Air defence crews need something to track and shoot at that flies like a small enemy aircraft and costs little enough to lose now and then. The product is an unarmed, propeller-driven fixed-wing target drone with its own launcher. Crews take it by trailer to open ranges with no runway, set it up on uneven earth, and fly it several times a day in dust and sun, at 0 to 40 °C. Most flights end without a hit, and the aircraft must then come down fit to fly again, also when the radio link is lost. A launcher triggered by mistake with no aircraft on it must hurt nobody and break nothing.

The payload rides in two existing carriers, one on each side of the fuselage. Each has four M5 screws: two 64 mm apart and, 21 mm lower, two 152 mm apart on the same centre. The launcher's power comes from an ordinary 12 V vehicle battery in an L2 case.

The maker is a small light-engineering and model-making shop. It has nobody who lays up laminates, and 12,000 euros for all tooling.

| Target or limit | Value |
|---|---|
| Volume | 40 sets a year |
| Payload | 3 kg |
| Wing span, for a realistic sight picture | 2.0 to 2.5 m |
| Top speed | at least 140 km/h |
| Flight time at full throttle | at least 25 min |
| Launch | flies away fully loaded in still air |
| Launch acceleration on the 3 kg payload | at most 7 g |
| Charging the launcher for a shot | at most 3 min |
| Descent at take-off mass | at most 8 m/s |
| Longest piece when packed | 3.8 m |
| Mass of the set with battery | at most 135 kg |
| Cost of parts and labour | 15,000 euros a set |

**Design reasoning**

**What the launch has to deliver**

I budget 12.9 kg for the dry aircraft, 1.1 kg of fuel and 3 kg of payload: 17 kg. The wing tapers from 370 to 190 mm over 2.21 m, which gives 0.62 m². With a maximum lift coefficient of 1.12 it stalls at √(2 × 167 N / (1.225 × 0.62 × 1.12)) = 19.8 m/s. I aim for 23 m/s at the end of the rail.

The 7 g limit sets the rail's length. A 4 m stroke needs 23² / (2 × 4) = 66 m/s² on average. Rubber pulls 1.3 times its average at the start, so the peak would be near 9 g. I take a stroke of 7.93 m, so that a shot with little fuel stays below 7 g too.

| Choice | Taken | Rejected | Why it loses |
|---|---|---|---|
| Energy store | four 16 mm shock cords | compressed air | 6.7 kJ at 8 bar displaces 8.4 litres, so it needs a pressure vessel and a compressor |
| Cord layout | three-part purchase inside the rail | cords straight to the carriage | working between 27 and 80 % stretch, they would be 27 m long when drawn |
| Empty shot | interlock | larger buffer | 5.7 kJ at 20 kN needs 285 mm of stroke; the whole buffer is 120 mm long |
| Aircraft skin | formed sheet on foam and plywood | laminate; injection moulding | nobody lays laminates; ten large moulds would exceed the tool budget many times |
| Tail | V-tail | fin and tailplane | two panels do the work of three |

**Cords, purchase and winch**

Each cord pulls 840 N at 80 % stretch and 431 N at the end of the shot. The front slider moves 7.93 / 3 = 2.64 m, so the energy is 4 × (840 + 431) / 2 × 2.64 = 6.7 kJ. The tow line starts with 4 × 840 / 3 = 1,120 N. With 125 N of thrust, and without losses, the loaded aircraft would reach 25 m/s. I count on 23.

With the payload aboard and no fuel, 20.9 kg moves with the carriage: (1,120 + 125) / 20.9 = 60 m/s², or 6.1 g.

The winch holds all four cords: 3,360 N × 0.030 m = 101 N m at the drum. A bought 12 V winch with a 152:1 gearbox and a brake gives 110 N m, and 330 N m at its peak. Its 21 turns draw 3.96 m of rope in 101 s. The rope holds the rear slider by a closed link rated at 5.4 kN.

**Holding, releasing and stopping the carriage**

Eight acetal wheels on 608 bearings grip the rail's running strips from above and below. Two wire strops hold the carriage back through a hook. The hook's claw is undercut by 2°, so the pull keeps it shut until a lanyard trips it, after a safety pin has been drawn.

The buffer at the tip takes 2.2 kJ. Before losses, the 5 kg carriage brings 1.6 kJ after a full-load shot, and 2.0 kJ after the lightest one, at 28 m/s. Fired empty it would bring 5.7 kJ. So a sprung lever sets its toe 8 mm over a beak on the hook, and only the skid of a seated aircraft swings it clear.

The thrust line lies 412 mm above the rail. The 540 mm propeller therefore clears the 92 mm high stop by 412 − 270 − 92 = 50 mm. Two jaws, open to the front, push the aircraft by two pins in its skid, and a sprung pawl keeps it seated against its engine.

**A light frame under a thin skin**

The launch force enters at the skid. A keel, two webs and the floor form a box beam on three formers. The wing spar is a 20 × 17 mm carbon tube. If it carried everything, each g would stress it with 41 N m / 375 mm³ = 110 MPa, so I set the autopilot to limit turns to 4 g. The tube's strength has still to be checked against those 440 MPa.

| Pieces | Material | Process, and what it asks |
|---|---|---|
| Rail sections | aluminium 6063-T6 | one extrusion, sawn; the same section throughout |
| Flanges, feet, pylon plates, carriage deck | aluminium 6061-T6 | laser-cut flat; flanges and feet are then welded on |
| Hook, pawl | steel C45 | laser-cut, hardened |
| Wheels, bobbins, slider cheeks | acetal | turned or laser-cut |
| Shells, wing and tail skins | ABS | vacuum formed, so split where they leave the mould |
| Cores | foam | routed, flat on the parting plane |
| Formers, trays, webs | plywood, 6 and 9 mm | laser-cut, located by tenons |
| Wing centre, tail saddle, covers, skid | PA12 | sintered, no tooling |
| Ailerons, ruddervators | cedar | planed strip |

**Engine, servos and recovery**

A bought 57 cc flat twin gives 3.1 kW at 7,500 rpm, or 3.9 N m, straight to a propeller of 356 mm pitch.

The ailerons are the heaviest surfaces to move. At 160 km/h and a hinge coefficient of 0.3, one needs 1,210 Pa × 0.69 m × (0.042 m)² × 0.3 = 0.44 N m. Each servo gives 0.7 N m steadily and 2 N m at stall, through equal 22 mm arms. The same servo works ruddervators, throttle and hatch latch, so there is one spare to stock.

A 7 m² parachute lies behind the wing. Its four legs go to anchors under the four wing bolts. I assume an opening shock of 15 g, or 2.5 kN. On loss of link the board cuts the spark and then draws the latch. A separate small battery keeps the latch alive when the main pack is dead.

**Leads that come apart with the aircraft**

Wing and tail each have one keyed plug, with a loop of lead that lets them be held 120 mm above their seats. Servo leads and pitot hoses lie in channels in the cores and go in before the panels are closed. The three battery packs plug in under the nose cover. On the ground, a stop knob, a corded remote and a limit switch can each cut the winch.

**Assembly and service**

1. Bond the plywood frame into the left shell, then close it with the right one.
2. Build wing and tail panels on their cores, and fit servos and rods.
3. Fit engine, tank, packs and parachute; bolt on tail and wing.
4. Weld the rail sections, slide in the cord sliders, roll on the carriage, and hook on the slack cords at the open joints.
5. Join the rail with hand knobs and two M10 screws a joint, fit the stands, peg the feet, and tie the rail's foot to its two stakes.
6. For each flight, tighten these two ties, let the winch rope out, latch and pin the empty carriage, slide the aircraft in, and only then wind the cords.

**Check against the brief**

| Target | Verdict |
|---|---|
| 40 sets a year | to be tested in the shop; no process needs more than a mould, a die or a jig |
| Tooling for 12,000 euros | not costed; it must pay for the rail's extrusion die, the forming moulds and the jigs, which must be priced before release |
| Payload 3 kg, carriers | met; four M5 nuts a side behind the skin, 64 and 152 mm apart and 21 mm in height; at 15 g each screw bears a mean shear of 3 × 147 / 8 = 55 N |
| Span 2.0 to 2.5 m | met, 2.24 m over the tip lamps |
| 140 km/h | to be tested; the propeller's pitch allows 160 |
| 25 min | to be tested; 1.1 kg of fuel at 0.6 kg/kWh lasts 35 min |
| Flies away loaded | to be tested; 23 m/s is 1.16 times the stalling speed |
| 7 g | met, 6.1 g |
| Charging in 3 min | met for the winding, 101 s at the winch's rated speed; letting the rope out before loading comes on top, 202 s in all at that speed. The buyer must say whether it counts; if so, the winch must be faster |
| Descent 8 m/s | to be tested; 7.0 m/s with a drag coefficient of 0.8 |
| Comes down fit to fly again | not shown; the skid's give under 17 × 7.0² / 2 = 420 J and the wing bolts' hold at 2.5 kN must be worked out, then tested |
| Dust and sun, 0 to 40 °C | not shown; the carburettor needs an air filter, which isn't in the model yet, and the cords' pull must be measured hot and cold |
| 12 V battery, L2 case | met, 242 × 175 × 190 mm; a winding takes at most 80 A × 101 s, or 2.2 of its 60 Ah |
| Harmless empty trigger | to be tested; the interlock keeps the hook shut |
| Set-up on uneven earth | missed; the legs have one fixed length |
| Longest piece 3.8 m | met, 3.40 m for the front section with its dowels |
| 135 kg | to be weighed with adjustable legs; without them, but with 2 kg of stakes and ties, I estimate 112 to 122 kg, which leaves 13 kg |
| 15,000 euros | not costed; formed sheet, laser-cut plywood and the bought winch, engine and servos serve it, but parts and hours have still to be added up |

These weak spots stay open. The model that follows still lacks adjustable legs and the carburettor's air filter, and must have both before a set goes out to a crew:

- The speed margin over the stall is thin, and at 40 °C thinner air cuts it from 1.16 to 1.11. If a loaded trial shot sinks in such heat, the wing needs more area.
- The legs can't be adjusted, so on uneven earth a foot must be dug in or packed up. A packed foot can slide off when the carriage's stop shoves the launcher, and tip it, so the legs must be made adjustable. Still to be worked out are their travel, on real ranges, and a lock that bears the 840 N at a rear foot.
- The lightest shot uses 90 % of the buffer. Whether the rest covers the spread in the cords' pull must be worked out; if not, the buffer must be larger.
- The interlock's gap of 1.2 mm must be set with a gauge, and a trial shot needs a dummy with the aircraft's weight and skid.
- The carriage's stop gives the 87 kg launcher 5 × 28 = 140 N s, with up to 20 kN at the peak. The four pegs hold about 2 kN, so it may creep forward by a few centimetres and need pegging again. Pegs left loose could let go under the next shot's recoil of 1,120 N, so two 6 mm ropes tie the rail's foot to stakes ahead of it that hold this recoil alone, with 560 N on each. A stake is 1.6 times as thick as a peg and goes 1.8 times as deep, so it should hold 0.5 × 1.6 × 1.8 = 1.4 kN. The stop only slackens these ties, which are tightened before each shot and have still to be proved on soft earth, with two of the lightest shots in a row.

design.py (build123d, millimetres) builds the pieces and their assembly, and ends with product, the parts list, where each made piece names the folder of its shop programs. Its other words: bodies: what moves as one, the first standing still; joins: how the copies of a body hold; joints: a tree, each at 0 in the pose drawn; stops: copies that meet at the end of a range; loops: pins that close a linkage; couples: gears, screws, belts and cables; followers: pushed along until they touch; springs: their two ends; cables: drawn only; order: each copy with the way it comes from, and how far; show: about six seconds of the product at work; beside: lies by the product; digs: goes into the ground; yearly: how many are made in a year; spec: the ratings, loads, sizes and flows of such a product; drives: what moves each axis; tools: tool points with their payload. Part 1 of 6:

FILE: design.py
"""V-tailed target drone on its bungee launcher. Millimetres and degrees; x along the right wing, y forward, z up."""

import math
from bisect import bisect
from collections import namedtuple
from functools import cache

from build123d import *


# ---------------------------------------------------------------- Launcher: y along the rail from its foot, z from its top face

SLOPE, FOOT_HEIGHT = 14, 585
RAIL_W, RAIL_H, RAIL_R = 110, 160, 3
STRIP_W, STRIP_T = 150, 5  # over the two running strips
RAIL_WALL, RAIL_ROOF, RAIL_INNER_R = 2.5, 3, 0.5
SECTIONS = (3000, 3150, 3100)
JOINTS = (SECTIONS[0], SECTIONS[0] + SECTIONS[1])
RAIL_END = sum(SECTIONS)
WELD_GAP = 0.2

FLANGE_T, FLANGE_W, FLANGE_TOP, FLANGE_BOTTOM, FLANGE_WAIST = 15, 244, -44, -226, 18
KNOB_SPOTS = [(x, z) for x in (-105, 105) for z in (-63, -208)]
DOWEL_SPOTS, DOWEL_L, KNOB_STUD = [(-82, -135), (82, -135)], 26, 30
DOWEL_PRESS_D, DOWEL_PLAY_D = 7.98, 8.3  # holes for 8 mm dowels
GUSSET_L, GUSSET_H, GUSSET_T, GUSSET_X = 150, 60, 6, 45
# The carriage's stop pulls 10 kN on each side of a joint: a preloaded M10 screw close to the wall takes it, and a side plate spreads it into wall and roof
JOINT_SCREWS = [(-72, -60), (72, -60)]
SIDE_PLATE_L, SIDE_PLATE_T, SIDE_PLATE_TOP, SIDE_PLATE_BOTTOM = 130, 4, -8, -120

Stand = namedtuple("Stand", "leg_at stay_at splay rake leg_d knee")  # knee: from the foot up to the tie
REAR_STAND = Stand(660, 1490, 30, 33, 30, 185)
FRONT_STAND = Stand(7420, 5330, 27, -1, 40, 105)
SPARE_BRACKET_AT = 8780
BRACKET_T, BRACKET_H, BRACKET_PIN = 25, 50, (72, -187)
BRACKET_THREAD, BRACKET_DRILL = 21, 25  # depths
STAY_D, TIE_D, VENT_D, VENT_AT = 30, 25, 3, 160
TUBE_WALLS = {25: 2, 30: 3, 40: 2}  # a rear leg bears 840 N at its foot and a front stay 1.5 kN, more than a peg holds in the ground
SLEEVE_D, SLEEVE_WALL, SLEEVE_FROM, SLEEVE_L = 46, 2.9, 6, 120  # round the top of each front leg
EYE_R, EYE_T, EYE_TONGUE, EYE_TAPER, EYE_SHOULDER, EYE_SPIGOT, PIN_HOLE = 12, 10, 32, 64, 70, 20, 10.2
LUG_T, LUG_BASE, LUG_REACH, LUG_R, LUG_GAP, STAY_LUG_UP = 4, 44, 28, 14, 10.3, 30
FOOT_T, FOOT_R, FOOT_TOE, FOOT_TOE_R = 6, 30, 44, 16
PEG_D, PEG_L, PEG_HEAD = 10, 300, (22, 6)  # each peg gives in the soil at about 0.5 kN
STAKE_D, STAKE_L, STAKE_OUT, STAKE_HEAD, STAKE_AT = 16, 600, 50, (32, 8), (250, 1800)  # two stakes ahead of the rail's foot hold the recoil alone, with 560 N on each; they stand clear of the rail, so that a hammer reaches them

HEAD_END, HEAD_LAP, HEAD_T, HEAD_NOSE_R = 9535, 50, 5, 85
TIP_AXLE, RETURN_AXLE = (9450, -65), (9320, -57)
TIP_PITCH_R, SMALL_PITCH_R, SHEAVE_W, GROOVE_R, SHEAVE_RIM = 70, 25, 14, 2, 4
SHEAVE_SLOT = (17, 116)  # too narrow for the line to slip beside the sheave
DOUBLER_L, DOUBLER_T, DOUBLER_SLOT_L = 170, 15, 128  # carries the stop into the cheeks
STOP_AT, STOP_T, STOP_W, STOP_H, STOP_NOTCH = 9405, 12, 84, 92, (20, 18)
STOP_RIB_L, STOP_RIB_T, STOP_RIB_X = 100, 6, 35
BUFFER_D, BUFFER_L, BUFFER_STUD = 80, 120, 35
BUFFER_Z = STOP_H - BUFFER_D / 2  # flush with the stop, which the propeller clears by 50
AXLE_D, AXLE_THREAD, AXLE_DRILL, SPACER_D, SPACER_WALL = 14.97, 19, 24, 20, 2
BEARINGS = {"608": (8, 12.5, 22, 7), "6202": (15, 21.4, 35, 11)}  # bore, inner ring, outside, width
# Each sheave runs between two guards that reach past its rim, and pins across them keep a slack line in the groove
GUARD_T, GUARD_PLAY, GUARD_LIP, GUARD_BORE, KEEPER_PIN_D, KEEPER_PIN_L = 3, 1, 11, 15.2, 4, 24
KEEPER_ANGLES = ((-85, -10), (-65, 45), (130, 250))  # round the tip, return and block sheave
GUARD_X = SHEAVE_W / 2 + GUARD_PLAY
SHIM_L = GUARD_X - BEARINGS["6202"][3] / 2

# Four shock cords lie between two sliders in the rail; a three-part purchase leads from the front one to the carriage
SLIDER_L, SLIDER_T, SLIDER_PLAY, SLIDER_AXLE_Y, SLIDER_AXLE_Z = 150, 10, 2, 50, (-45, -107)
SLIDER_HEADROOM, SLIDER_LEAD_IN, SLIDER_SINK = 2.5, 2, 18.4  # the play leaves room for 1 mm on the extrusion, the thickest sheet and 40 K
SLIDER_INNER = RAIL_W - 2 * (RAIL_WALL + SLIDER_PLAY + SLIDER_T)
ANCHOR_AT, BLOCK_AT, PURCHASE = 130, 9150, 3
SLIDER_SPACER_L = SLIDER_INNER / 2 - GUARD_X - GUARD_T
CORD_D, CORD_FORCES = 16, (380, 840)  # N at 20 % and at 80 % of stretch
CLIP_WIRE, CLIP_SHANK, CLIP_BEND, CLIP_END, FERRULE_AT = 7, 20, 8, 14, (44, 89)  # the latch hooks of the cords
LINK_WIRE, LINK_INSIDE, LINK_GATE = 7, (16, 52), (10, 21)  # the rope bears all four cords, so its hook is a closed link; its gate nut across flats and long
CORD_X = (SLIDER_SPACER_L + CLIP_WIRE) / 2 + 0.3
CORD_L = BLOCK_AT - ANCHOR_AT - 2 * SLIDER_AXLE_Y

PLATE_T, PLATE_W, PLATE_TOP, PLATE_BOTTOM, PLATE_R = 8, 210, 10, -170, 16
WINCH_AT, WINCH_FOOT = (-100, -72), (132, 76)  # drum axis; pitch of the four M8 foot bolts
DRUM_PITCH_R, DRUM_TURNS, WINCH_RATIO = 30, 21, 152
ROPE_WINDOW = (100, 34)
# The limit sensor looks through the left wall at the head of a screw in the anchor's cheek; a bar stops the anchor while that head is still in view
SENSOR_D, SENSOR_L, SENSOR_BOSS, SENSOR_AT = 18, 50, (30, 12), (ANCHOR_AT - SLIDER_AXLE_Y - 5, SLIDER_AXLE_Z[0])
OVERRUN, ANCHOR_STOP_W, ANCHOR_STOP_Z = 10, 102, (-80, -55)
ANCHOR_STOP_L = ANCHOR_AT - SLIDER_L / 2 - OVERRUN
WINCH_STAGES = ((-76, 16, 10), (-92, 15, 11), (-107, 14, 10))  # from the drum outward: place, depth, length of its sun
BOX_SIZE, BOX_AT, STOP_KNOB_AT, PLUG_AT = (152, 112, 84), (152, -26, 72), (178, 70), (150, -30)

HOLD_T, HOLD_W, HOLD_TAIL_W, HOLD_FROM, HOLD_EARS, HOLD_TO = 3, 76, 44, 200, 395, 495
HOLD_BOLTS, BOBBIN_AT, HOLD_EAR_LOW = (225, 280), (470, 28), 17
BOBBIN_D, BOBBIN_L, BOBBIN_GROOVE_D, STROP_D = 28, 34.9, 20, 4
NUT_PLATE = (40, 100, 12)
FAIRLEAD_AT, FAIRLEAD_L = (66, 575), 15  # an eye on each running strip leads the lanyard to either side
TOGGLE_D, TOGGLE_L = 22, 100  # the lanyard's handle
HANDLE_D, HANDLE_RISE, HANDLE_L, HANDLE_R = 10, 46, 90, 15
SHACKLE_FROM, SHACKLE_TO, SHACKLE_W, SHACKLE_H, SHACKLE_SLOT, SHACKLE_FLOOR = 828, 924, 20, 45, 8.6, 17
STROP_PIN_Y, HOOK_PIVOT, HOOK_T, HOOK_TAIL = 842, (909, 34), 8, (-33, -4)
# The claw holds a needle roller and is undercut, so that the pull of 1.2 kN keeps it shut; the lanyard takes it past centre with 55 to 70 N, 75 to 95 N at the hand
ROLLER_Y, ROLLER_PIN_D, ROLLER_D, ROLLER_W, HOOK_UNDERCUT, HOOK_BITE, HOOK_CLEAR = 936, 5, 16, 12, 2, 4.5, 23
HOOK_REACH = ROLLER_Y - HOOK_PIVOT[0] + ROLLER_D / 2 + 0.1
HOOK_EYE, HOOK_EYE_D, HOOK_BORE = (-14, 32), 7, 10
SAFETY_AT, SAFETY_D, SAFETY_HOLE, SAFETY_OUT = -13, 6, 6.2, 30  # pin through shackle and hook, behind the pivot
SPRING_Y, SPRING_D, SPRING_WIRE, SPRING_COILS, SPRING_SEAT, SPRING_FREE = 883, 7, 0.7, 10, 6, 29
SPRING_L = HOOK_PIVOT[1] + HOOK_TAIL[1] - SPRING_SEAT
HOOK_OPEN = math.degrees(math.asin((HOOK_PIVOT[1] - SHACKLE_FLOOR) / math.hypot(*HOOK_TAIL)) - math.atan(HOOK_TAIL[1] / HOOK_TAIL[0]))

DECK_FROM, DECK_L, DECK_Z, DECK_T = 955, 330, 23, 5
DECK_TOP = DECK_Z + DECK_T
CHEEK_X, CHEEK_T, CHEEK_H = 77, 12, 50
CHEEK_SCREWS, CHEEK_WHEELS, CHEEK_BUTTONS = (-100, 0, 100), (-135, 135), (-70, 70)  # from the carriage's middle
WHEEL_D, WHEEL_W, WHEEL_PLAY, WHEEL_SPACER = 28, 9, 0.8, 3
WHEEL_Z = (WHEEL_D / 2, -STRIP_T - WHEEL_PLAY - WHEEL_D / 2)
BUTTON_D, BUTTON_SEAT, BUTTON_OUT = 12, 6, 1.4
TONGUE_W, TONGUE_T, TONGUE_FROM, TONGUE_TO, TONGUE_FORK, TONGUE_BOLTS = 25, 12, 927, 1000, 962, (970, 990)
BACK_PLAY, BACK_STOP_D, BACK_STOP_H = 2, 12, 30  # two posts hold the carriage for loading, a little behind its cocked place
BACK_STOPS = [(s * FAIRLEAD_AT[0], DECK_FROM - BACK_PLAY - BACK_STOP_D / 2) for s in (1, -1)]
SPINE_FROM, SPINE_TO, SPINE_H, SPINE_SCREW = 1003, 1245, 40, 1025
TOW_SCREWS, TOW_SLEEVE_D, TOW_GAP, TOW_KEEPER = (1195, 1110), 12, 10, (22, 3)  # a keeper under two sleeves shuts the tow line's eye in
PYLON_GAP, PYLON_T, PYLON_HOLE = 30, 4, 30
PYLON_FOOT, PYLON_HEEL, PYLON_WAIST = (965, 1240), (994, 258), (1048, 190)
PYLON_HOLES = [(1210, 208), (1210, 148), (1210, 88), (1140, 208), (1140, 148), (1140, 88), (1077, 216), (1064, 150), (1076, 88), (1014, 88)]
LAUNCH_PINS, LAUNCH_PIN_D, LAUNCH_PIN_L, JAW_L = ((1030, 264), (1215, 244)), 8, 50, 20

# A sprung pawl between the pylon's plates holds the front pin with 200 to 300 N, three times the engine's net pull, and gives way when the carriage stops
PAWL_PIVOT, PAWL_REST, PAWL_T, PAWL_BORE, PAWL_HUB, PAWL_L = (1177, 234), (1159, 224), 6, 10, 9, 61
PAWL_FACE, PAWL_LEAD_IN, PAWL_DROP, PAWL_SLOT = 60, 25, 7.5, 9  # slopes of its nose; its tip's travel; room for it in the skid
PAWL_LEVER, PAWL_LEVER_V = 105, (-14, -9)  # the stop flings it open, so its tail is short and tapered; it ends in a hole of the pylon, where a lift of 85 N frees the aircraft
BUSH_D, BUSH_SPIGOT_D, BUSH_SPIGOT_L = 14, 9.85, 3.3
PAWL_SPRING_U, PAWL_SPRING_D, PAWL_SPRING_WIRE, PAWL_SPRING_COILS, PAWL_SPRING_L, PAWL_SPRING_FREE = 1230, 16, 2.2, 10, 45, 60
POCKET_W, POCKET_D, POCKET_FOOT = 20, 16.5, 30
POCKET_TOP, POCKET_FLOOR = PAWL_PIVOT[1] - PAWL_HUB - PAWL_DROP, PAWL_PIVOT[1] - PAWL_HUB - PAWL_SPRING_L
POCKET_BOLTS = [(PAWL_SPRING_U, POCKET_FLOOR - drop) for drop in (9, 22)]  # two, so that the carriage's stop can't swing the pocket
PAWL_OPEN = math.degrees(math.asin((PAWL_HUB + PAWL_DROP) / math.hypot(PAWL_L, PAWL_HUB)) - math.atan(PAWL_HUB / PAWL_L))

SPINE_BOLTS, TIE_BOLTS = [(1055, 48), (1160, 48)], [(1104, 180), (1175, 118)]

# Interlock against an empty shot: a sprung lever between the pylon's plates sets its toe over the hook's beak, and only the skid of a seated aircraft swings it clear
BEAK_TIP, BEAK_UNDER, BEAK_SLOPE, BEAK_LEDGE = (72, 23), 16, 30, 10  # from the hook's pivot; the ledge is undercut, so that a pull on the lanyard draws the toe further on
LOCK_PIVOT, LOCK_T, LOCK_W, LOCK_HUB, LOCK_BORE, LOCK_KNEE = (1056, TIE_BOLTS[0][1]), 12, 10, 11, 10, -92
LOCK_GAP, LOCK_LAP = 1.2, 8  # of the toe over the ledge; the gap is set with a gauge as the pivot's screw is tightened, and stops the hook short of its dead centre
LOCK_SWING, LOCK_SPARE, LOCK_PRONG = 5, 2, 7  # its forked tail lies round a pylon spacer, which stops it so many degrees each way
LOCK_TAIL, PYLON_SPACER_D = TIE_BOLTS[0][0] - LOCK_PIVOT[0], 10
FEELER_T, FEELER_FROM, FEELER_ELBOW, FEELER_AT = 4, 22, (-3, 16), 20  # its upper arm is milled thin, and meets the skid so far down the heel
LOCK_SLEEVE_L, LOCK_PLAY = 6, 0.5
LOCK_X, LOCK_COLLAR_L = LOCK_SLEEVE_L + LOCK_PLAY - PYLON_GAP / 2, PYLON_GAP - LOCK_SLEEVE_L - LOCK_T - 2 * LOCK_PLAY
LOCK_WIRE, LOCK_COIL_R, LOCK_COILS, LOCK_PITCH, LOCK_PRELOAD = 1.6, 9, 3, 1.8, 40  # its torsion spring: whole turns, and degrees that it is wound up
TANG_AT, TANG_ANGLE, TANG_HOLE, TANG_BEND, TANG_L = 28, -125, 2, 3.2, 6  # the spring's end, hooked into the lower arm

PYLON_BOLTS = [*SPINE_BOLTS, *TIE_BOLTS, PAWL_PIVOT, PAWL_REST, *POCKET_BOLTS, LOCK_PIVOT]
CUP_Z, CUP_D, CUP_L, CUP_BORE, CUP_FLOOR, PLUG_OUT = 56, 52, 79, 44, 12, 25
CUP_LID, PLUG_BASE = 6, 3  # a lid closes the cup, so that the pad bears on its whole face, with 10 MPa at 20 kN
STROKE = STOP_AT - BUFFER_L - (SPINE_TO + CUP_L + CUP_LID + PLUG_OUT)

BATTERY_SIZE, BATTERY_LEDGE, BATTERY_POSTS, POST_D = (242, 175, 190), 168, (90, -58), 18  # L2 case, EN 50342-2
BATTERY_AT, BATTERY_TURN = (513, -30), 21

# ---------------------------------------------------------------- Aircraft: y forward from the wing's trailing edge, z from the thrust line

SEAT_AT = (885, 412)  # where that origin lies over the rail
HULL_ROWS = [  # y, half width, bottom, top
    (-996, 2, -21, -17), (-985, 9, -27, -13), (-950, 18, -36, -7), (-875, 27, -46, 0), (-800, 33, -54, 7), (-625, 43, -73, 17), (-415, 55, -93, 25), (-235, 65, -110, 32), (-50, 74, -127, 38),
    (100, 78, -134, 46), (230, 80, -134, 61), (370, 80, -134, 65), (500, 78, -122, 66), (615, 73, -98, 64), (680, 66, -81, 60), (694, 63, -75, 57), (702, 55, -64, 50)]
SHELL_WALL, COVER_WALL, SKIN = 2.25, 2, 1.1
BOND, FIT, SEAM = 0.1, 0.06, 0.3  # glue line; play in the shells; between covers
SHELL_BOND = 0.15  # glue line between the two halves
SHELL_FROM, SHELL_TO, NOSE_END = -875, 680, 702
SILL, TAIL_SILL, CUT_R = 2, -16, 8.5  # the shells' upper edges, and the corners where they end
SEAT, TAIL_SEAT = SILL + 0.2, TAIL_SILL + 0.2
TAIL_CUT_TO, HATCH_FROM, HATCH_TO, DECK_TO, HUMP_TO = -612, -330, -42, -1, 372
# The hatch has no hinge: a bolt holds its front and a tongue under the deck its rear. The sprung pilot chute throws it up, it slips out, and the wind carries it off with the pilot chute in tow
HATCH_GAP, HATCH_TONGUE, HATCH_LUG, HATCH_OPEN, HATCH_LIFT = 2, (40, 6, 2.5), (-55, -49), 80, 250  # the tongue's width, lap and thickness; the bolt holds and frees the lug wherever the hatch lies in its gaps
PILOT_D, PILOT_Y, PILOT_TOP, TETHER_Y = 60, -130, 26, -315
# Four bridle legs, one from each wing bolt, meet 450 above the centre of mass, so that the aircraft comes down level on its skid
RISER_X, ANCHOR_T, ANCHOR_W, ANCHOR_L, ANCHOR_SLOT = 24, 4, 22, 21, (12, 11, 5)  # the slot's place, width and length
ANCHOR_HEEL, ANCHOR_KEY = 9, (3, 6.5)  # a rib on the bolt's post clocks each anchor: its width, and where it starts
SENSOR_PLATE, SENSOR_PLATE_Y, SCORING_HEAD_Y, PLATE_SCREW_Y, PLATE_SEATS = (90, 140, 1.2), 482, 499, 419, (58, 68)  # seats under the nose cover and on the plate
# The payload rides in two carriers, one on each side at the centre of mass; button screws close their holes
HARD_POINTS, HARD_POINT_T, HARD_POINT_Z, HARD_POINT_TO, NUT_SEAT = [(188, -78), (252, -78), (144, -99), (296, -99)], 4, (-108, -70), 312, 7
FORMER_SCREW_Z, FORMER_PILOT = -78, (1.7, 11)
SEAM_STRAP = (20, 1)  # strip that is warmed and bonded inside over the seam of the shells
NOSE_WINDOW, FILLER_AT = 76, (689, 62)
AERIAL_AT, AERIAL_L, AERIAL_RAKE, SATELLITE_Y = (-17, 44), 168, 6, -392
SWITCHES, SWITCH_X, SWITCH_HOLE, SWITCH_PANEL = ((2, -26), (30, -26)), 78.6, 20, (58, 26)
SKID_W, SKID_FROM, SKID_TO, SKID_BOLTS, SKID_SEAT = 29, 112, 352, ((7, 190), (-7, 262)), -146

# Plywood frame
PLY, THICK_PLY, RIB_T, TENON = 6, 9, 4, 20
FRONT_FORMER, TANK_FORMER, WING_FORMER, HATCH_FORMER, FIN_FORMER, TAIL_FORMER = 378, 128, -28, -360, -626, -812  # their front faces
FIREWALL = SHELL_TO - THICK_PLY
GROMMETS = [(0, 33, 24), (-18, -18, 10), (18, -18, 10)]  # x, z and hole in the firewall: leads and filler, fuel, vent
FLOOR_Z, FLOOR_W, NOSE_TRAY_Z, NOSE_TRAY_W, CHUTE_FLOOR_Z, CHUTE_FLOOR_W, LATCH_SHELF_Z = -102, 100, -60, 84, -80, 66, -36
KEEL_Z, KEEL_W, KEEL_FROM, WEB_TENON = -122.25, 34, 110, 10  # keel, two webs and floor are a box beam on three formers; the launch stresses it with 13 MPa
LONGERON_W, LONGERON_SPAN, TANK_STOP_Z, CLEAT_H = 12, (-420, 630), -66, 24
REAR_PLATE, FRONT_PLATE, THROTTLE_SHELF, TAIL_PLATE = (-40, 50), (328, 412), (598, FIREWALL), (-856, -616)
WING_BOLT_X, WING_BOLTS, WING_BOLT_SEATS, TAIL_BOLTS, TAIL_BOLT_SEAT = 42, (30, 345), (39, 61), (-780, -665), -6
COVER_SCREWS, COVER_SEAT = [(s * x, y) for x, y in ((48, 396), (45, 620)) for s in (1, -1)], 12

# Flying surfaces, each in its own frame: x along the span, y forward from the straight trailing edge, z to the servo's side
Panel = namedtuple("Panel", "root tip span root_chord tip_chord upper lower spar_y spar_d spar_to lead_to arm_x tilt flap_from hinges throw")
WING = Panel(84, 1095, 1105, 370, 190, 0.072, 0.038, 185, 20, 760, 1095, 545, 4, 415, (485, 760, 1035), 20)
TAIL = Panel(46, 437, 445, 255, 100, 0.04, 0.04, 74, 8, 330, 80, 99, 3, 47, (72, 246, 420), 25)
WING_Z, INCIDENCE, TAIL_AT, TAIL_RISE = 13, 3, (-871, -18), 35
SADDLE_WEB_T, SADDLE_WEB_TO = 10, TAIL_BOLTS[0] - 5  # a web across the tail's saddle ties both spar sockets, the rear bolt's post and the walls together
HINGE_Y, REAR_SPAR, SPAR_HALF, EDGE_T, FLAP_BEVEL = 42, (43, 52), 6.5, 1.5, 2.5
HINGE_D, HINGE_DEPTH, LEAD_Y, LEAD_D, CORE_NOSE = 4, 15, 90, 10, 0.11
SPAR_PLAY, GROOVE_PLAY, TIP_LEAD_D = 0.3, 0.2, 8  # glue lines round the spars, in nylon and in foam
WING_BEAD_LINES, TAIL_BEAD_LINES = (0.25, 0.45), (0.3, 0.3)
HORN_PEGS, HORN_PEG_D = (20, 32), 3
LAMP_Y, LAMP_SCREWS = 135, (119, 151)
PITOT_DROP, PITOT_L, PITOT_HUB, PITOT_AHEAD, PITOT_NIPPLES, HOSE_HOLE = 42, 100, (8, 12), 22, (-2, 2), 7  # total pressure on the lower nipple, static on the upper

# Standard servo, 40 x 20, and its linkage
SERVO_CASE, SERVO_AXIS, SERVO_UP, SERVO_DOWN, SERVO_EARS, SERVO_EAR_T, SERVO_HOLES = (40.4, 20), 10.1, 10, 26.7, 54.5, 2.5, (49.5, 10)
ARM_PLANE, ARM_R, ARM_T, ROD_L, ROD_D, ROD_HOLE, ROD_OFFSET, ROD_BEND = 15.6, 22, 3, 75, 2, 2.1, 4.8, 3
BOX_X, BOX_Y, BOX_Z, LID_T, LID_SCREWS = (-45, 8), (-24, 41), (-11.3, 10.1), 1.5, [(x, y) for x in (-28, 4) for y in (-19.5, 36.5)]
THROTTLE_Y, THROTTLE_SWING = 719, 37.5
LATCH_X, LATCH_EYE, LATCH_TIP, LATCH_ROD_L, LATCH_SWING, LATCH_BAR, LATCH_PLAY = 10.5, -9, -54, 19, 26, (8, 3), 0.9

# Flat-twin two-stroke and propeller
MOUNT_SQUARE, STANDOFF_L, WIDE_WASHER_T, CYLINDERS, BORE, CRANK_R, CON_ROD = 60, 59, 1, (789, 805), 36, 14, 52
MOUNT_Y, MAIN_BEARINGS = SHELL_TO + WIDE_WASHER_T + STANDOFF_L, (762, 868)
PROP_Y, PROP_HUB, PROP_PITCH, PROP_TURN, SPINNER_D, SPINNER_TIP = 903, (58, 22), 356, 3, 58, 997  # 14 in of pitch: 160 km/h at 7500 rpm
BLADE_ROOT = 70  # inside this radius the twist runs out into the hub
BLADE_ROWS = [(20, 30, 19), (45, 35, 14), (80, 41, 9), (120, 43, 6.5), (160, 40, 5), (200, 33, 4), (235, 24, 3), (258, 14, 2), (270, 4, 1)]  # radius, chord, thickness

# Equipment
TANK, TANK_Y, TANK_STRAPS = (100, 184, 92), 220, (160, 268)
PACK_L, PACK_H, PACK_WIDTHS, PACK_Y, PROCESSOR, PROCESSOR_Y = 96, 25, (47, 36), 464, (84, 76, 45), 556
IGNITION, IGNITION_Y, RADIO, RADIO_Y, CHUTE, CHUTE_Y = (68, 40, 22), 628, (50, 60, 16), 12, (80, 248, 84), -186
RECOVERY_PACK, RECOVERY_Y = (56, 30, 14), 397
BOARD, BOARD_Y, BOARD_HOLES, DAMPER_H = (112, 64, 1.6), 84, (84, 56), 8
PLUGS = {  # the middle of each plug on the board, no two alike, and of the two pressure sensors
    "wing": (-51, -15), "throttle": (-51, 6), "scoring": (-51, 20), "radio": (-8, -27), "satellite": (6, -27), "tail": (24, -26),
    "latch": (49, -15), "power switch": (51, 0), "recovery pack": (51, 12), "spark switch": (51, 22),
    "flight pack": (-28, 25), "ignition": (9, 26), "ignition pack": (27, 26), "airspeed": (-27, 0), "barometer": (-27, -17)}
# Wing, tail and packs plug into sockets on top of the plates, and the hoses go on barbs there; the wing's and the tail's have loops that let them be held 120 above their seats
Jack = namedtuple("Jack", "size spots")
WING_JACK, TAIL_JACK, FLIGHT_JACK, SMALL_JACK = Jack((19, 7), [(0, 352)]), Jack((10, 7), [(0, -645)]), Jack((13, 6), [(-22, 396)]), Jack((8, 4), [(4, 396), (24, 396)])
JACK_WALL, JACK_FLANGE, PLUG_TOP = 1.5, 2, 12
BARBS, BARB_D, BARB_L, STATIC_OUTLETS = [(-22, 39), (-6, 39)], 5, 7, (-3, 3)  # pitot, static

# ---------------------------------------------------------------- Helpers

UP = (Align.CENTER, Align.CENTER, Align.MIN)
DOWN = (Align.CENTER, Align.CENTER, Align.MAX)
X, Y, Z = Vector(1, 0, 0), Vector(0, 1, 0), Vector(0, 0, 1)
PITCH = {2.2: 0.8, 3: 0.5, 4: 0.7, 5: 0.8, 6: 1, 8: 1.25, 10: 1.5, 12: 1.75}
CLEAR = {3: 3.4, 4: 4.5, 5: 5.5, 6: 6.6, 8: 9, 10: 11, 12: 13}
SOCKET = {3: 2.5, 4: 3, 5: 4, 6: 5, 8: 6, 10: 8}
HEXAGON = {3: (5.5, 2, 2.4), 5: (8, 3.5, 4.7), 6: (10, 4, 5.2), 8: (13, 5.3, 6.8), 10: (16, 6.4, 8.4), 12: (18, 7.5, 10.8)}  # across flats, head, nut


def sin(degrees):
    return math.sin(math.radians(degrees))


def cos(degrees):
    return math.cos(math.radians(degrees))


def tan(degrees):
    return math.tan(math.radians(degrees))


def facing(point, z, x=None):
    """A place at point whose z axis, and x axis if given, point these ways."""
    return Plane(origin=point, z_dir=z, x_dir=x).location


def outline(*corners):
    """A face through corners (u, v), or (u, v, radius) where they are rounded."""
    with BuildSketch(mode=Mode.PRIVATE) as sketch:
        with BuildLine():
            Polyline(*[c[:2] for c in corners], close=True)
        make_face()
        for u, v, r in (c for c in corners if len(c) == 3):
            fillet(sketch.vertices().sort_by_distance((u, v, 0))[0], r)
    face = sketch.face()
    return face if face.normal_at().Z > 0 else -face


def rod(a, b, d):
    """A round bar from a to b."""
    a, b = Vector(a), Vector(b)
    return Solid.make_cylinder(d / 2, (b - a).length, Plane(origin=a, z_dir=b - a))


def block(x, y, z):
    """A box between the limits x, y and z."""
    (x0, x1), (y0, y1), (z0, z1) = sorted(x), sorted(y), sorted(z)
    return Solid.make_box(x1 - x0, y1 - y0, z1 - z0, Plane(origin=(x0, y0, z0)))


def turned(*corners, axis=Axis.Z):
    """A solid of revolution from corners (radius, height) or (radius, height, rounding)."""
    plane = Plane(origin=axis.position, x_dir=Y if axis.direction.X else X, z_dir=(Y if axis.direction.X else X).cross(axis.direction))
    return Solid.revolve(plane * outline(*corners), 360, axis)


def blind_hole(place, d, depth, thread=0):
    """A drilled hole down -z of place, with its point; tapped to the depth thread if that is given."""
    core = (d - PITCH[d] if thread else d) / 2
    mouth = [(d / 2, 0), (d / 2, -thread), (core, -thread)] if thread else [(core, 0)]
    return place * turned((0, 0), *mouth, (core, -depth), (0, -depth - core / tan(59)))


def wire(d, start, heading, toward, moves):
    """Round stock bent in one plane. moves: a length to feed, or (angle, radius), positive to the side toward."""
    at, way, normal = Vector(start), Vector(heading), Vector(heading).cross(Vector(toward))
    edges = []
    for move in moves:
        if isinstance(move, tuple):
            angle, r = move
            pivot = Axis(at + normal.cross(way) * math.copysign(r, angle), normal)
            arm, spin = at - pivot.position, Axis((0, 0, 0), normal)
            edges.append(Edge.make_three_point_arc(at, *(pivot.position + arm.rotate(spin, angle * k) for k in (0.5, 1))))
            way = way.rotate(spin, angle)
        else:
            edges.append(Edge.make_line(at, at + way * move))
        at = edges[-1] @ 1
    with BuildPart() as bent:
        with BuildSketch(Plane(origin=start, z_dir=heading)):
            Circle(d / 2)
        sweep(path=Wire(edges))
    return bent.part


def tube(d, wall, length):
    with BuildPart() as piece:
        with BuildSketch():
            Circle(d / 2)
            Circle(d / 2 - wall, mode=Mode.SUBTRACT)
        extrude(amount=length)
    return piece.part


def pierced(face, thickness, windows=(), holes=()):
    """A flat piece with windows (u, v, width, height, radius) and holes (u, v, diameter)."""
    with BuildPart() as board:
        with BuildSketch():
            add(face)
            for u, v, width, height, r in windows:
                with Locations((u, v)):
                    RectangleRounded(width, height, r, mode=Mode.SUBTRACT) if r else Rectangle(width, height, mode=Mode.SUBTRACT)
            for u, v, d in holes:
                with Locations((u, v)):
                    Circle(d / 2, mode=Mode.SUBTRACT)
        extrude(amount=thickness)
    return board.part


# ---------------------------------------------------------------- Standard parts


def socket_screw(d, length, head, key, top):
    """A screw whose head has the corners head, with a hexagon socket that opens at top."""
    with BuildPart() as screw:
        add(turned((0, -length), (0.38 * d, -length), (d / 2, -length + 0.12 * d), *head, (0, top)))
        with BuildSketch(Plane.XY.offset(top)):
            RegularPolygon(key / 2, 6, major_radius=False)
        extrude(amount=-0.38 * d, mode=Mode.SUBTRACT)
    return screw.part


@cache
def make_cap_screw(d, length):
    r = {3: 5.5, 4: 7, 5: 8.5, 6: 10, 8: 13, 10: 16}[d] / 2
    return socket_screw(d, length, [(d / 2, 0), (r, 0), (r, 0.9 * d), (0.9 * r, d)], SOCKET[d], d)


@cache
def make_button_screw(d, length):
    r, k, key = {3: (2.85, 1.65, 2), 5: (4.75, 2.75, 3), 8: (7, 4.4, 5)}[d]
    return socket_screw(d, length, [(d / 2, 0), (r, 0), (r, 0.2 * k), (0.8 * r, 0.68 * k), (0.46 * r, k)], key, k)


@cache
def make_countersunk_screw(d, length):
    return socket_screw(d, length, [(d / 2, -0.62 * d), (1.12 * d, 0)], 5, 0)


@cache
def make_tapping_screw(d, length):
    r, k = 0.95 * d, 0.83 * d
    with BuildPart() as screw:
        add(turned((0, -length), (0.1 * d, -length), (d / 2, 0.8 * d - length), (d / 2, 0), (r, 0), (r, 0.58 * k), (0.66 * r, k), (0, k)))
        with Locations((0, 0, k)):
            Box(r, 0.2 * d, k, mode=Mode.SUBTRACT)
            Box(0.2 * d, r, k, mode=Mode.SUBTRACT)
    return screw.part


INSERTS = {4: (8, 10, 6.5), 6: (11, 14, 9)}  # over the wood thread, flange, pilot hole
INSERT_L, INSERT_FLANGE = 8.5, 1.2


@cache
def make_wood_insert(d):
    outside, flange, _ = INSERTS[d]
    with BuildPart() as insert:
        add(turned((d / 2, -INSERT_L), (outside / 2, -INSERT_L), (outside / 2, 0), (flange / 2, 0), (flange / 2, INSERT_FLANGE), (d / 2, INSERT_FLANGE)))
    return insert.part


@cache
def make_hex_bolt(d, length):
    flats, k, _ = HEXAGON[d]
    with BuildPart() as bolt:
        with BuildSketch():
            RegularPolygon(flats / 2, 6, major_radius=False)
        extrude(amount=k)
        add(turned((0, 0), (flats, 0), (flats / 2, k), (0, k)), mode=Mode.INTERSECT)
        add(turned((0, 0), (0, -length), (d / 2 - 0.6, -length), (d / 2, 0.6 - length), (d / 2, 0)))
    return bolt.part


@cache
def make_nut(d, collar=0.0, thin=False):
    flats, _, m = HEXAGON[d]
    m = d / 2 if thin else m
    with BuildPart() as nut:
        with BuildSketch():
            RegularPolygon(flats / 2, 6, major_radius=False)
        extrude(amount=m)
        Cylinder(0.46 * flats, m + collar, align=UP)
        Hole(d / 2)
    return nut.part


@cache
def make_washer(d):
    bore, outside, t = {6: (6.4, 12, 1.6), 8: (8.4, 16, 1.6), 10: (10.5, 20, 2), 12: (13, 24, 2.5)}[d]
    return tube(outside, (outside - bore) / 2, t)


@cache
def make_dowel(d, length):
    with BuildPart() as pin:
        Cylinder(d / 2, length, align=UP)
        chamfer(pin.edges().filter_by(GeomType.CIRCLE), d / 10)
    return pin.part


@cache
def make_inner_ring(name):
    bore, ring, _, width = BEARINGS[name]
    return tube(ring, (ring - bore) / 2, width)


@cache
def make_outer_ring(name):
    _, ring, outside, width = BEARINGS[name]
    return tube(outside, (outside - ring) / 2 - 0.05, width)


# ---------------------------------------------------------------- Rail

RAIL_OUTSIDE = [(s * x, z, r) for s in (1, -1) for x, z, r in [(STRIP_W / 2, 0, 1), (STRIP_W / 2, -STRIP_T, 1), (RAIL_W / 2, -STRIP_T, 0.5), (RAIL_W / 2, -RAIL_H, RAIL_R)][::s]]
RAIL_INSIDE = [(s * (RAIL_W / 2 - RAIL_WALL), z, RAIL_INNER_R) for s in (1, -1) for z in (-RAIL_ROOF, RAIL_WALL - RAIL_H)[::s]]
HOLD_HOLES = [(0, HOLD_BOLTS[0], CLEAR[12]), (0, HOLD_BOLTS[1], CLEAR[10]), *[(s * FAIRLEAD_AT[0], FAIRLEAD_AT[1], CLEAR[6]) for s in (1, -1)], *[(*at, CLEAR[6]) for at in BACK_STOPS]]


def rail_section(length, holes=()):
    with BuildPart() as rail:
        with BuildSketch(Plane.XZ):
            add(outline(*RAIL_OUTSIDE))
            add(outline(*RAIL_INSIDE), mode=Mode.SUBTRACT)
        extrude(amount=-length)
        for x, y, d in holes:
            with Locations((x, y)):
                Hole(d / 2, 2 * STRIP_T)
    return rail.part


def make_rear_rail():
    with BuildPart() as rail:
        add(rail_section(SECTIONS[0], HOLD_HOLES))
        add(rod((0, *SENSOR_AT), (-RAIL_W, *SENSOR_AT), SENSOR_D + 1), mode=Mode.SUBTRACT)
    return rail.part


def make_middle_rail():
    return rail_section(SECTIONS[1])


def make_front_rail():
    return rail_section(SECTIONS[2])


def flange(knob_hole, screw_hole, dowel_hole):
    """A U round the rail's end, drawn flat."""
    half, inner, floor, middle = FLANGE_W / 2, RAIL_W / 2 + WELD_GAP, -RAIL_H - WELD_GAP, (FLANGE_TOP + FLANGE_BOTTOM) / 2
    side = [(inner, floor, RAIL_R), (inner, FLANGE_TOP), (half, FLANGE_TOP, 14), (half, FLANGE_TOP - 36, 20), (half - FLANGE_WAIST, middle, 60), (half, FLANGE_BOTTOM + 36, 20), (half, FLANGE_BOTTOM, 14)]
    with BuildPart() as plate:
        with BuildSketch():
            add(outline(*side, *[(-c[0], *c[1:]) for c in side[::-1]]))
            with Locations(*KNOB_SPOTS):
                Circle(knob_hole / 2, mode=Mode.SUBTRACT)
            with Locations(*JOINT_SCREWS):
                Circle(screw_hole / 2, mode=Mode.SUBTRACT)
            with Locations(*DOWEL_SPOTS):
                Circle(dowel_hole / 2, mode=Mode.SUBTRACT)
        extrude(amount=FLANGE_T)
    return plate.part


def make_plain_flange():
    return flange(CLEAR[8], CLEAR[10], DOWEL_PLAY_D)


def make_tapped_flange():
    return flange(8, 10, DOWEL_PRESS_D)


def make_gusset():
    with BuildPart() as gusset:
        extrude(outline((8, 0), (GUSSET_L, 0), (GUSSET_L, 8), (10, GUSSET_H), (0, GUSSET_H), (0, 8)), GUSSET_T)
    return gusset.part


def make_side_plate():
    """Drawn flat: u along the rail from the flange's back, v up."""
    with BuildPart() as plate:
        extrude(outline((0, SIDE_PLATE_TOP), (0, SIDE_PLATE_BOTTOM), (30, SIDE_PLATE_BOTTOM, 20), (SIDE_PLATE_L, FLANGE_TOP, 20), (SIDE_PLATE_L, SIDE_PLATE_TOP, 10)), SIDE_PLATE_T)
    return plate.part


def make_hand_knob():
    with BuildPart() as knob:
        with BuildSketch(Plane.XY.offset(13)) as star:
            Circle(20)
            with PolarLocations(22.4, 7):
                Circle(6, mode=Mode.SUBTRACT)
            fillet(star.vertices(), 2.4)
        extrude(amount=13)
        chamfer(knob.faces().sort_by(Axis.Z)[-1].edges(), 1.5)
        add(turned((0, 13), (7, 13), (7, 0), (4, 0), (4, 0.7 - KNOB_STUD), (3.3, -KNOB_STUD), (0, -KNOB_STUD)))
    return knob.part


def make_head_cheek():
    """Drawn flat: u along the rail from its last section's end, v up."""
    length = HEAD_END - RAIL_END
    with BuildPart() as cheek:
        with BuildSketch():
            add(outline((-HEAD_LAP, -STRIP_T - 1), (0, -STRIP_T - 1), (2, -STRIP_T), (length, -STRIP_T), (length, -RAIL_H, HEAD_NOSE_R), (-HEAD_LAP, -RAIL_H, 8)))
            with Locations(*[(y - RAIL_END, z) for y, z in (TIP_AXLE, RETURN_AXLE)]):
                Circle(CLEAR[8] / 2, mode=Mode.SUBTRACT)
        extrude(amount=HEAD_T)
    return cheek.part


def make_head_deck():
    length = HEAD_END - RAIL_END
    with BuildPart() as deck:
        with BuildSketch():
            add(outline((-STRIP_W / 2, 0), (STRIP_W / 2, 0), (STRIP_W / 2, length, 12), (-STRIP_W / 2, length, 12)))
            with Locations((0, TIP_AXLE[0] - RAIL_END)):
                RectangleRounded(*SHEAVE_SLOT, 4, mode=Mode.SUBTRACT)
        extrude(amount=STRIP_T)
    return deck.part


def make_head_doubler():
    """About the middle of its front edge."""
    with BuildPart() as doubler:
        with BuildSketch():
            Rectangle(RAIL_W, DOUBLER_L, align=(Align.CENTER, Align.MAX))
            with Locations((0, TIP_AXLE[0] - HEAD_END)):
                RectangleRounded(SHEAVE_SLOT[0], DOUBLER_SLOT_L, 4, mode=Mode.SUBTRACT)
        extrude(amount=DOUBLER_T)
    return doubler.part


def make_stop_plate():
    notch, high = STOP_NOTCH
    side = [(notch / 2, high, 6), (notch / 2, 0), (STOP_W / 2, 0), (STOP_W / 2, STOP_H, 14)]
    with BuildPart() as plate:
        with BuildSketch():
            add(outline(*side, *[(-c[0], *c[1:]) for c in side[::-1]]))
            with Locations((0, BUFFER_Z)):
                Circle(CLEAR[12] / 2, mode=Mode.SUBTRACT)  # for the buffer's stud
        extrude(amount=STOP_T)
    return plate.part


def make_stop_rib():
    with BuildPart() as rib:
        extrude(outline((0, 0), (STOP_RIB_L, 0), (STOP_RIB_L, 50, 25), (STOP_RIB_L - 30, STOP_H - 10, 25), (0, STOP_H - 10)), STOP_RIB_T)
    return rib.part


def make_tip_buffer():
    with BuildPart() as buffer:
        add(turned((0, -BUFFER_STUD), (5, -BUFFER_STUD), (6, 1 - BUFFER_STUD), (6, 0), (BUFFER_D / 2, 0), (BUFFER_D / 2, BUFFER_L, 5), (0, BUFFER_L)))
    return buffer.part


def make_winch_plate():
    """Drawn flat: u across the rail, v up."""
    with BuildPart() as plate:
        with BuildSketch():
            with Locations((0, (PLATE_TOP + PLATE_BOTTOM) / 2)):
                RectangleRounded(PLATE_W, PLATE_TOP - PLATE_BOTTOM, PLATE_R)
                with GridLocations(PLATE_W - 2 * PLATE_R, PLATE_TOP - PLATE_BOTTOM - 2 * PLATE_R, 2, 2):
                    Circle(6, mode=Mode.SUBTRACT)  # lashing holes
            with Locations((0, WINCH_AT[1])):
                with GridLocations(*WINCH_FOOT, 2, 2):
                    Circle(CLEAR[8] / 2, mode=Mode.SUBTRACT)
            with Locations((0, WINCH_AT[1] - DRUM_PITCH_R)):
                SlotOverall(*ROPE_WINDOW, mode=Mode.SUBTRACT)
        extrude(amount=PLATE_T)
    return plate.part


def make_anchor_stop():
    with BuildPart() as bar:
        add(block((-ANCHOR_STOP_W / 2, ANCHOR_STOP_W / 2), (0, ANCHOR_STOP_L), ANCHOR_STOP_Z))
    return bar.part


def make_sensor_boss():
    outside, length = SENSOR_BOSS
    return tube(outside, (outside - SENSOR_D) / 2, length)  # M18 x 1


# ---------------------------------------------------------------- Stands

Side = namedtuple("Side", "normal down top foot stay_top stay_pin stay_way tie_pin tie_way")
RAIL = Location((0, 0, FOOT_HEIGHT), (SLOPE, 0, 0))
SKY = Vector(0, sin(SLOPE), cos(SLOPE))


def lug_root(stand):
    return math.sqrt(stand.leg_d**2 - LUG_GAP**2) / 2


def stand_side(stand, s):
    """Leg, stay and rail make a flat triangle on the side s; its three pins are square to it."""
    normal = Vector(s * cos(stand.splay), 0, sin(stand.splay))
    down = Vector(s * sin(stand.splay), 0, -cos(stand.splay)) * cos(stand.rake) - Y * sin(stand.rake)
    top, stay_top = (Vector(s * BRACKET_PIN[0], y, BRACKET_PIN[1]) + normal * EYE_T / 2 for y in (stand.leg_at, stand.stay_at))
    foot = top + down * ((FOOT_T - FOOT_HEIGHT - top.dot(SKY)) / down.dot(SKY))
    stay_way, tie_way = ((v - down * v.dot(down)).normalized() for v in (stay_top - top, X * -s))
    reach = lug_root(stand) + LUG_REACH
    return Side(normal, down, top, foot, stay_top, foot - down * (stand.knee + STAY_LUG_UP) + stay_way * reach, stay_way, foot - down * stand.knee + tie_way * reach, tie_way)


def leg_size(stand):
    """Length of the leg's tube along its axis, and the mitre at its foot."""
    side = stand_side(stand, 1)
    return (side.foot - side.top).length - EYE_SHOULDER, side.down.get_angle(-SKY)


def stay_length(stand):
    side = stand_side(stand, 1)
    return (side.stay_pin - side.stay_top).length - 2 * EYE_SHOULDER


def tie_length(stand):
    return 2 * (stand_side(stand, 1).tie_pin.X - EYE_SHOULDER)


def strut(d, length, mitre=0):
    with BuildPart() as piece:
        add(tube(d, TUBE_WALLS[d], length + (d if mitre else 0)))
        if mitre:
            split(bisect_by=Plane(origin=(0, 0, length), z_dir=(-sin(mitre), 0, cos(mitre))), keep=Keep.BOTTOM)
        add(rod((0, 0, VENT_AT), (-d, 0, VENT_AT), VENT_D), mode=Mode.SUBTRACT)  # vents the welds
    return piece.part


def make_rear_leg():
    return strut(REAR_STAND.leg_d, *leg_size(REAR_STAND))


def make_front_leg():
    return strut(FRONT_STAND.leg_d, *leg_size(FRONT_STAND))


def make_leg_sleeve():
    return tube(SLEEVE_D, SLEEVE_WALL, SLEEVE_L)


def make_rear_stay():
    return strut(STAY_D, stay_length(REAR_STAND))


def make_front_stay():
    return strut(STAY_D, stay_length(FRONT_STAND))


def make_rear_tie():
    return strut(TIE_D, tie_length(REAR_STAND))


def make_front_tie():
    return strut(TIE_D, tie_length(FRONT_STAND))

def eye_profile(d):
    """Corners (radius, height) of the eye for a tube of d, from its ball end to its spigot."""
    spigot, end = d / 2 - TUBE_WALLS[d] - 0.1, EYE_SHOULDER + EYE_SPIGOT
    return [(EYE_R, 0), (EYE_R, EYE_TONGUE + 2), (d / 2, EYE_TAPER), (d / 2, EYE_SHOULDER), (spigot, EYE_SHOULDER), (spigot, end - 1), (spigot - 1, end), (0, end)]


def strut_eye(d):
    with BuildPart() as eye:
        with BuildSketch(Plane.XZ):
            with BuildLine():
                CenterArc((0, 0), EYE_R, -90, 90)
                Polyline(*eye_profile(d), (0, -EYE_R))
            make_face()
        revolve()
        for s in (1, -1):
            add(block((s * EYE_T / 2, s * d), (-d, d), (-d, EYE_TONGUE)), mode=Mode.SUBTRACT)
        add(rod((-d, 0, 0), (d, 0, 0), PIN_HOLE), mode=Mode.SUBTRACT)
    return eye.part


def make_leg_eye():
    return strut_eye(FRONT_STAND.leg_d)


def make_stay_eye():
    return strut_eye(STAY_D)


def make_tie_eye():
    return strut_eye(TIE_D)


def make_leg_lug():
    with BuildPart() as lug:
        with BuildSketch():
            with BuildLine():
                Polyline((0, LUG_R), (-LUG_REACH, LUG_BASE / 2), (-LUG_REACH, -LUG_BASE / 2), (0, -LUG_R))
                CenterArc((0, 0), LUG_R, -90, 180)
            make_face()
            Circle(5.25, mode=Mode.SUBTRACT)
        extrude(amount=LUG_T)
    return lug.part


def make_foot():
    with BuildPart() as foot:
        with BuildSketch():
            with BuildLine():
                lean = math.degrees(math.acos((FOOT_R - FOOT_TOE_R) / FOOT_TOE))
                heel = CenterArc((0, 0), FOOT_R, lean, 360 - 2 * lean)
                toe = CenterArc((FOOT_TOE, 0), FOOT_TOE_R, -lean, 2 * lean)
                Line(heel @ 1, toe @ 0)
                Line(toe @ 1, heel @ 0)
            make_face()
            with Locations((FOOT_TOE, 0)):
                Circle(CLEAR[PEG_D] / 2, mode=Mode.SUBTRACT)
        extrude(amount=FOOT_T)
    return foot.part


def make_ground_peg():
    """Driven home through its foot. It is drawn down to the ground line, and the rest of its length is in the soil"""
    head, high = PEG_HEAD
    with BuildPart() as peg:
        add(turned((0, -FOOT_T), (PEG_D / 2, -FOOT_T), (PEG_D / 2, 0), (head / 2, 0), (head / 2, high, 3), (0, high)))
    return peg.part


def make_ground_stake():
    """Its head stands clear of the ground, with the rope under it. It is drawn from the ground line up"""
    head, high = STAKE_HEAD
    with BuildPart() as stake:
        add(turned((0, 0), (STAKE_D / 2, 0), (STAKE_D / 2, STAKE_OUT - high), (head / 2, STAKE_OUT - high), (head / 2, STAKE_OUT, 3), (0, STAKE_OUT)))
    return stake.part


def bracket_seats(stand):
    """The two slanted ends of a bracket, whose origin lies on the rail's underside."""
    return [facing((s * BRACKET_PIN[0], 0, BRACKET_PIN[1] + RAIL_H), (s * cos(stand.splay), 0, sin(stand.splay))) for s in (1, -1)]


def bracket_half(stand, z):
    return BRACKET_PIN[0] - (z - BRACKET_PIN[1] - RAIL_H) * tan(stand.splay)


def stand_bracket(stand):
    top, bottom = bracket_half(stand, 0), bracket_half(stand, -BRACKET_H)
    with BuildPart() as bracket:
        extrude(Plane.XZ * outline((-top, 0), (-bottom, -BRACKET_H), (bottom, -BRACKET_H), (top, 0)), BRACKET_T / 2, both=True)
        for seat in bracket_seats(stand):
            add(blind_hole(seat, 10, BRACKET_DRILL, BRACKET_THREAD), mode=Mode.SUBTRACT)
    return bracket.part


def make_rear_bracket():
    return stand_bracket(REAR_STAND)


def make_front_bracket():
    return stand_bracket(FRONT_STAND)


# ---------------------------------------------------------------- Sheaves, sliders and cords

SHEAVE_SEAT = (BEARINGS["6202"][2] - 0.02, BEARINGS["6202"][3] / 2 + SHEAVE_W / 2, 31)  # bore (N7, with retaining compound), its depth, bore of the shoulder


def sheave(pitch_r):
    bore, depth, shoulder = SHEAVE_SEAT
    rim, half = pitch_r + SHEAVE_RIM, SHEAVE_W / 2
    with BuildPart() as wheel:
        with BuildSketch(Plane.XZ):
            with BuildLine():
                Polyline((pitch_r, GROOVE_R), (rim, GROOVE_R), (rim, half), (bore / 2 + 0.5, half), (bore / 2, half - 0.5), (bore / 2, half - depth),
                         (shoulder / 2, half - depth), (shoulder / 2, -half), (rim, -half), (rim, -GROOVE_R), (pitch_r, -GROOVE_R))
                ThreePointArc((pitch_r, -GROOVE_R), (pitch_r - GROOVE_R, 0), (pitch_r, GROOVE_R))
            make_face()
        revolve()
    return wheel.part


def make_tip_sheave():
    return sheave(TIP_PITCH_R)


def make_small_sheave():
    return sheave(SMALL_PITCH_R)


def axle(length):
    with BuildPart() as bar:
        Cylinder(AXLE_D / 2, length)
        chamfer(bar.edges().filter_by(GeomType.CIRCLE), 0.5)
        for s in (1, -1):
            add(blind_hole(facing((0, 0, s * length / 2), Z * s), 8, AXLE_DRILL, AXLE_THREAD), mode=Mode.SUBTRACT)
    return bar.part


def make_head_axle():
    return axle(RAIL_W)


def make_slider_axle():
    return axle(SLIDER_INNER)


def make_head_spacer():
    return tube(SPACER_D, SPACER_WALL, RAIL_W / 2 - GUARD_X - GUARD_T)


def make_slider_spacer():
    return tube(SPACER_D, SPACER_WALL, SLIDER_SPACER_L)


def make_sheave_shim():
    return tube(SPACER_D, (SPACER_D - GUARD_BORE) / 2, SHIM_L)


def keeper_spots(centre, pitch_r, angles):
    r = pitch_r + SHEAVE_RIM + GUARD_PLAY + KEEPER_PIN_D / 2
    return [(centre[0] + r * cos(a), centre[1] + r * sin(a)) for a in angles]


SLIDER_AXLES = [(y, z) for y in (-SLIDER_AXLE_Y, SLIDER_AXLE_Y) for z in SLIDER_AXLE_Z]
HEAD_AXLES = [(y - RAIL_END, z) for y, z in (TIP_AXLE, RETURN_AXLE)]
HEAD_KEEPERS = keeper_spots(HEAD_AXLES[0], TIP_PITCH_R, KEEPER_ANGLES[0]) + keeper_spots(HEAD_AXLES[1], SMALL_PITCH_R, KEEPER_ANGLES[1])
BLOCK_KEEPERS = keeper_spots(SLIDER_AXLES[3], SMALL_PITCH_R, KEEPER_ANGLES[2])


def guard(face, axles, pins):
    return pierced(face, GUARD_T, holes=[*[(*at, GUARD_BORE) for at in axles], *[(*at, KEEPER_PIN_D) for at in pins]])


def make_head_guard():
    """Drawn flat like the head's cheek; it reaches up to the doubler, whose slot guards the top of the tip sheave."""
    (tip_u, tip_v), (return_u, return_v) = HEAD_AXLES
    large, small = (r + SHEAVE_RIM + GUARD_LIP for r in (TIP_PITCH_R, SMALL_PITCH_R))
    top, front, back = -STRIP_T - DOUBLER_T - GUARD_PLAY, tip_u + large, return_u - small
    return guard(outline((back, top, 10), (back, return_v - small, 25), (tip_u - 60, tip_v - large, 60), (front, tip_v - large, large), (front, top, 10)), HEAD_AXLES, HEAD_KEEPERS)


def make_block_guard():
    """Drawn flat like the slider's cheek; the upper axle keeps it from turning."""
    (u, upper), (_, lower) = SLIDER_AXLES[2:]
    with BuildSketch() as face:
        with Locations((u, lower)):
            Circle(SMALL_PITCH_R + SHEAVE_RIM + GUARD_LIP)
        add(outline((u - 28, lower), (u + 28, lower), (u + 16, upper + 16, 14), (u - 16, upper + 16, 14)))
    return guard(face.face(), SLIDER_AXLES[2:], BLOCK_KEEPERS)


def make_keeper_pin():
    """ISO 8752, about its middle."""
    with BuildPart() as pin:
        Cylinder(KEEPER_PIN_D / 2, KEEPER_PIN_L)
        chamfer(pin.edges().filter_by(GeomType.CIRCLE), 0.4)
        Hole(KEEPER_PIN_D / 2 - 0.8)
        Box(0.5, KEEPER_PIN_D, KEEPER_PIN_L, align=(Align.CENTER, Align.MAX, Align.CENTER), mode=Mode.SUBTRACT)
    return pin.part


def make_slider_cheek():
    """Drawn flat: u along the rail, v up; its outer face is on top."""
    top, bottom = -RAIL_ROOF - SLIDER_HEADROOM, RAIL_WALL - RAIL_H + 0.1
    with BuildPart() as cheek:
        with BuildSketch():
            with Locations((0, (top + bottom) / 2)):
                RectangleRounded(SLIDER_L, top - bottom, 20)
                SlotOverall(100, 50, rotation=90, mode=Mode.SUBTRACT)
        extrude(amount=SLIDER_T)
        chamfer(cheek.faces().sort_by(Axis.Z)[-1].outer_wire().edges(), SLIDER_LEAD_IN)
        with Locations(*[(y, z, SLIDER_T) for y, z in SLIDER_AXLES]):
            CounterSinkHole(CLEAR[8] / 2, SLIDER_SINK / 2, counter_sink_angle=90)
    return cheek.part


def ring(centre, r, d):
    """An eye of stock d round an axis along x."""
    return Solid.make_torus(r, d / 2, Plane(origin=centre, x_dir=Z, z_dir=X))
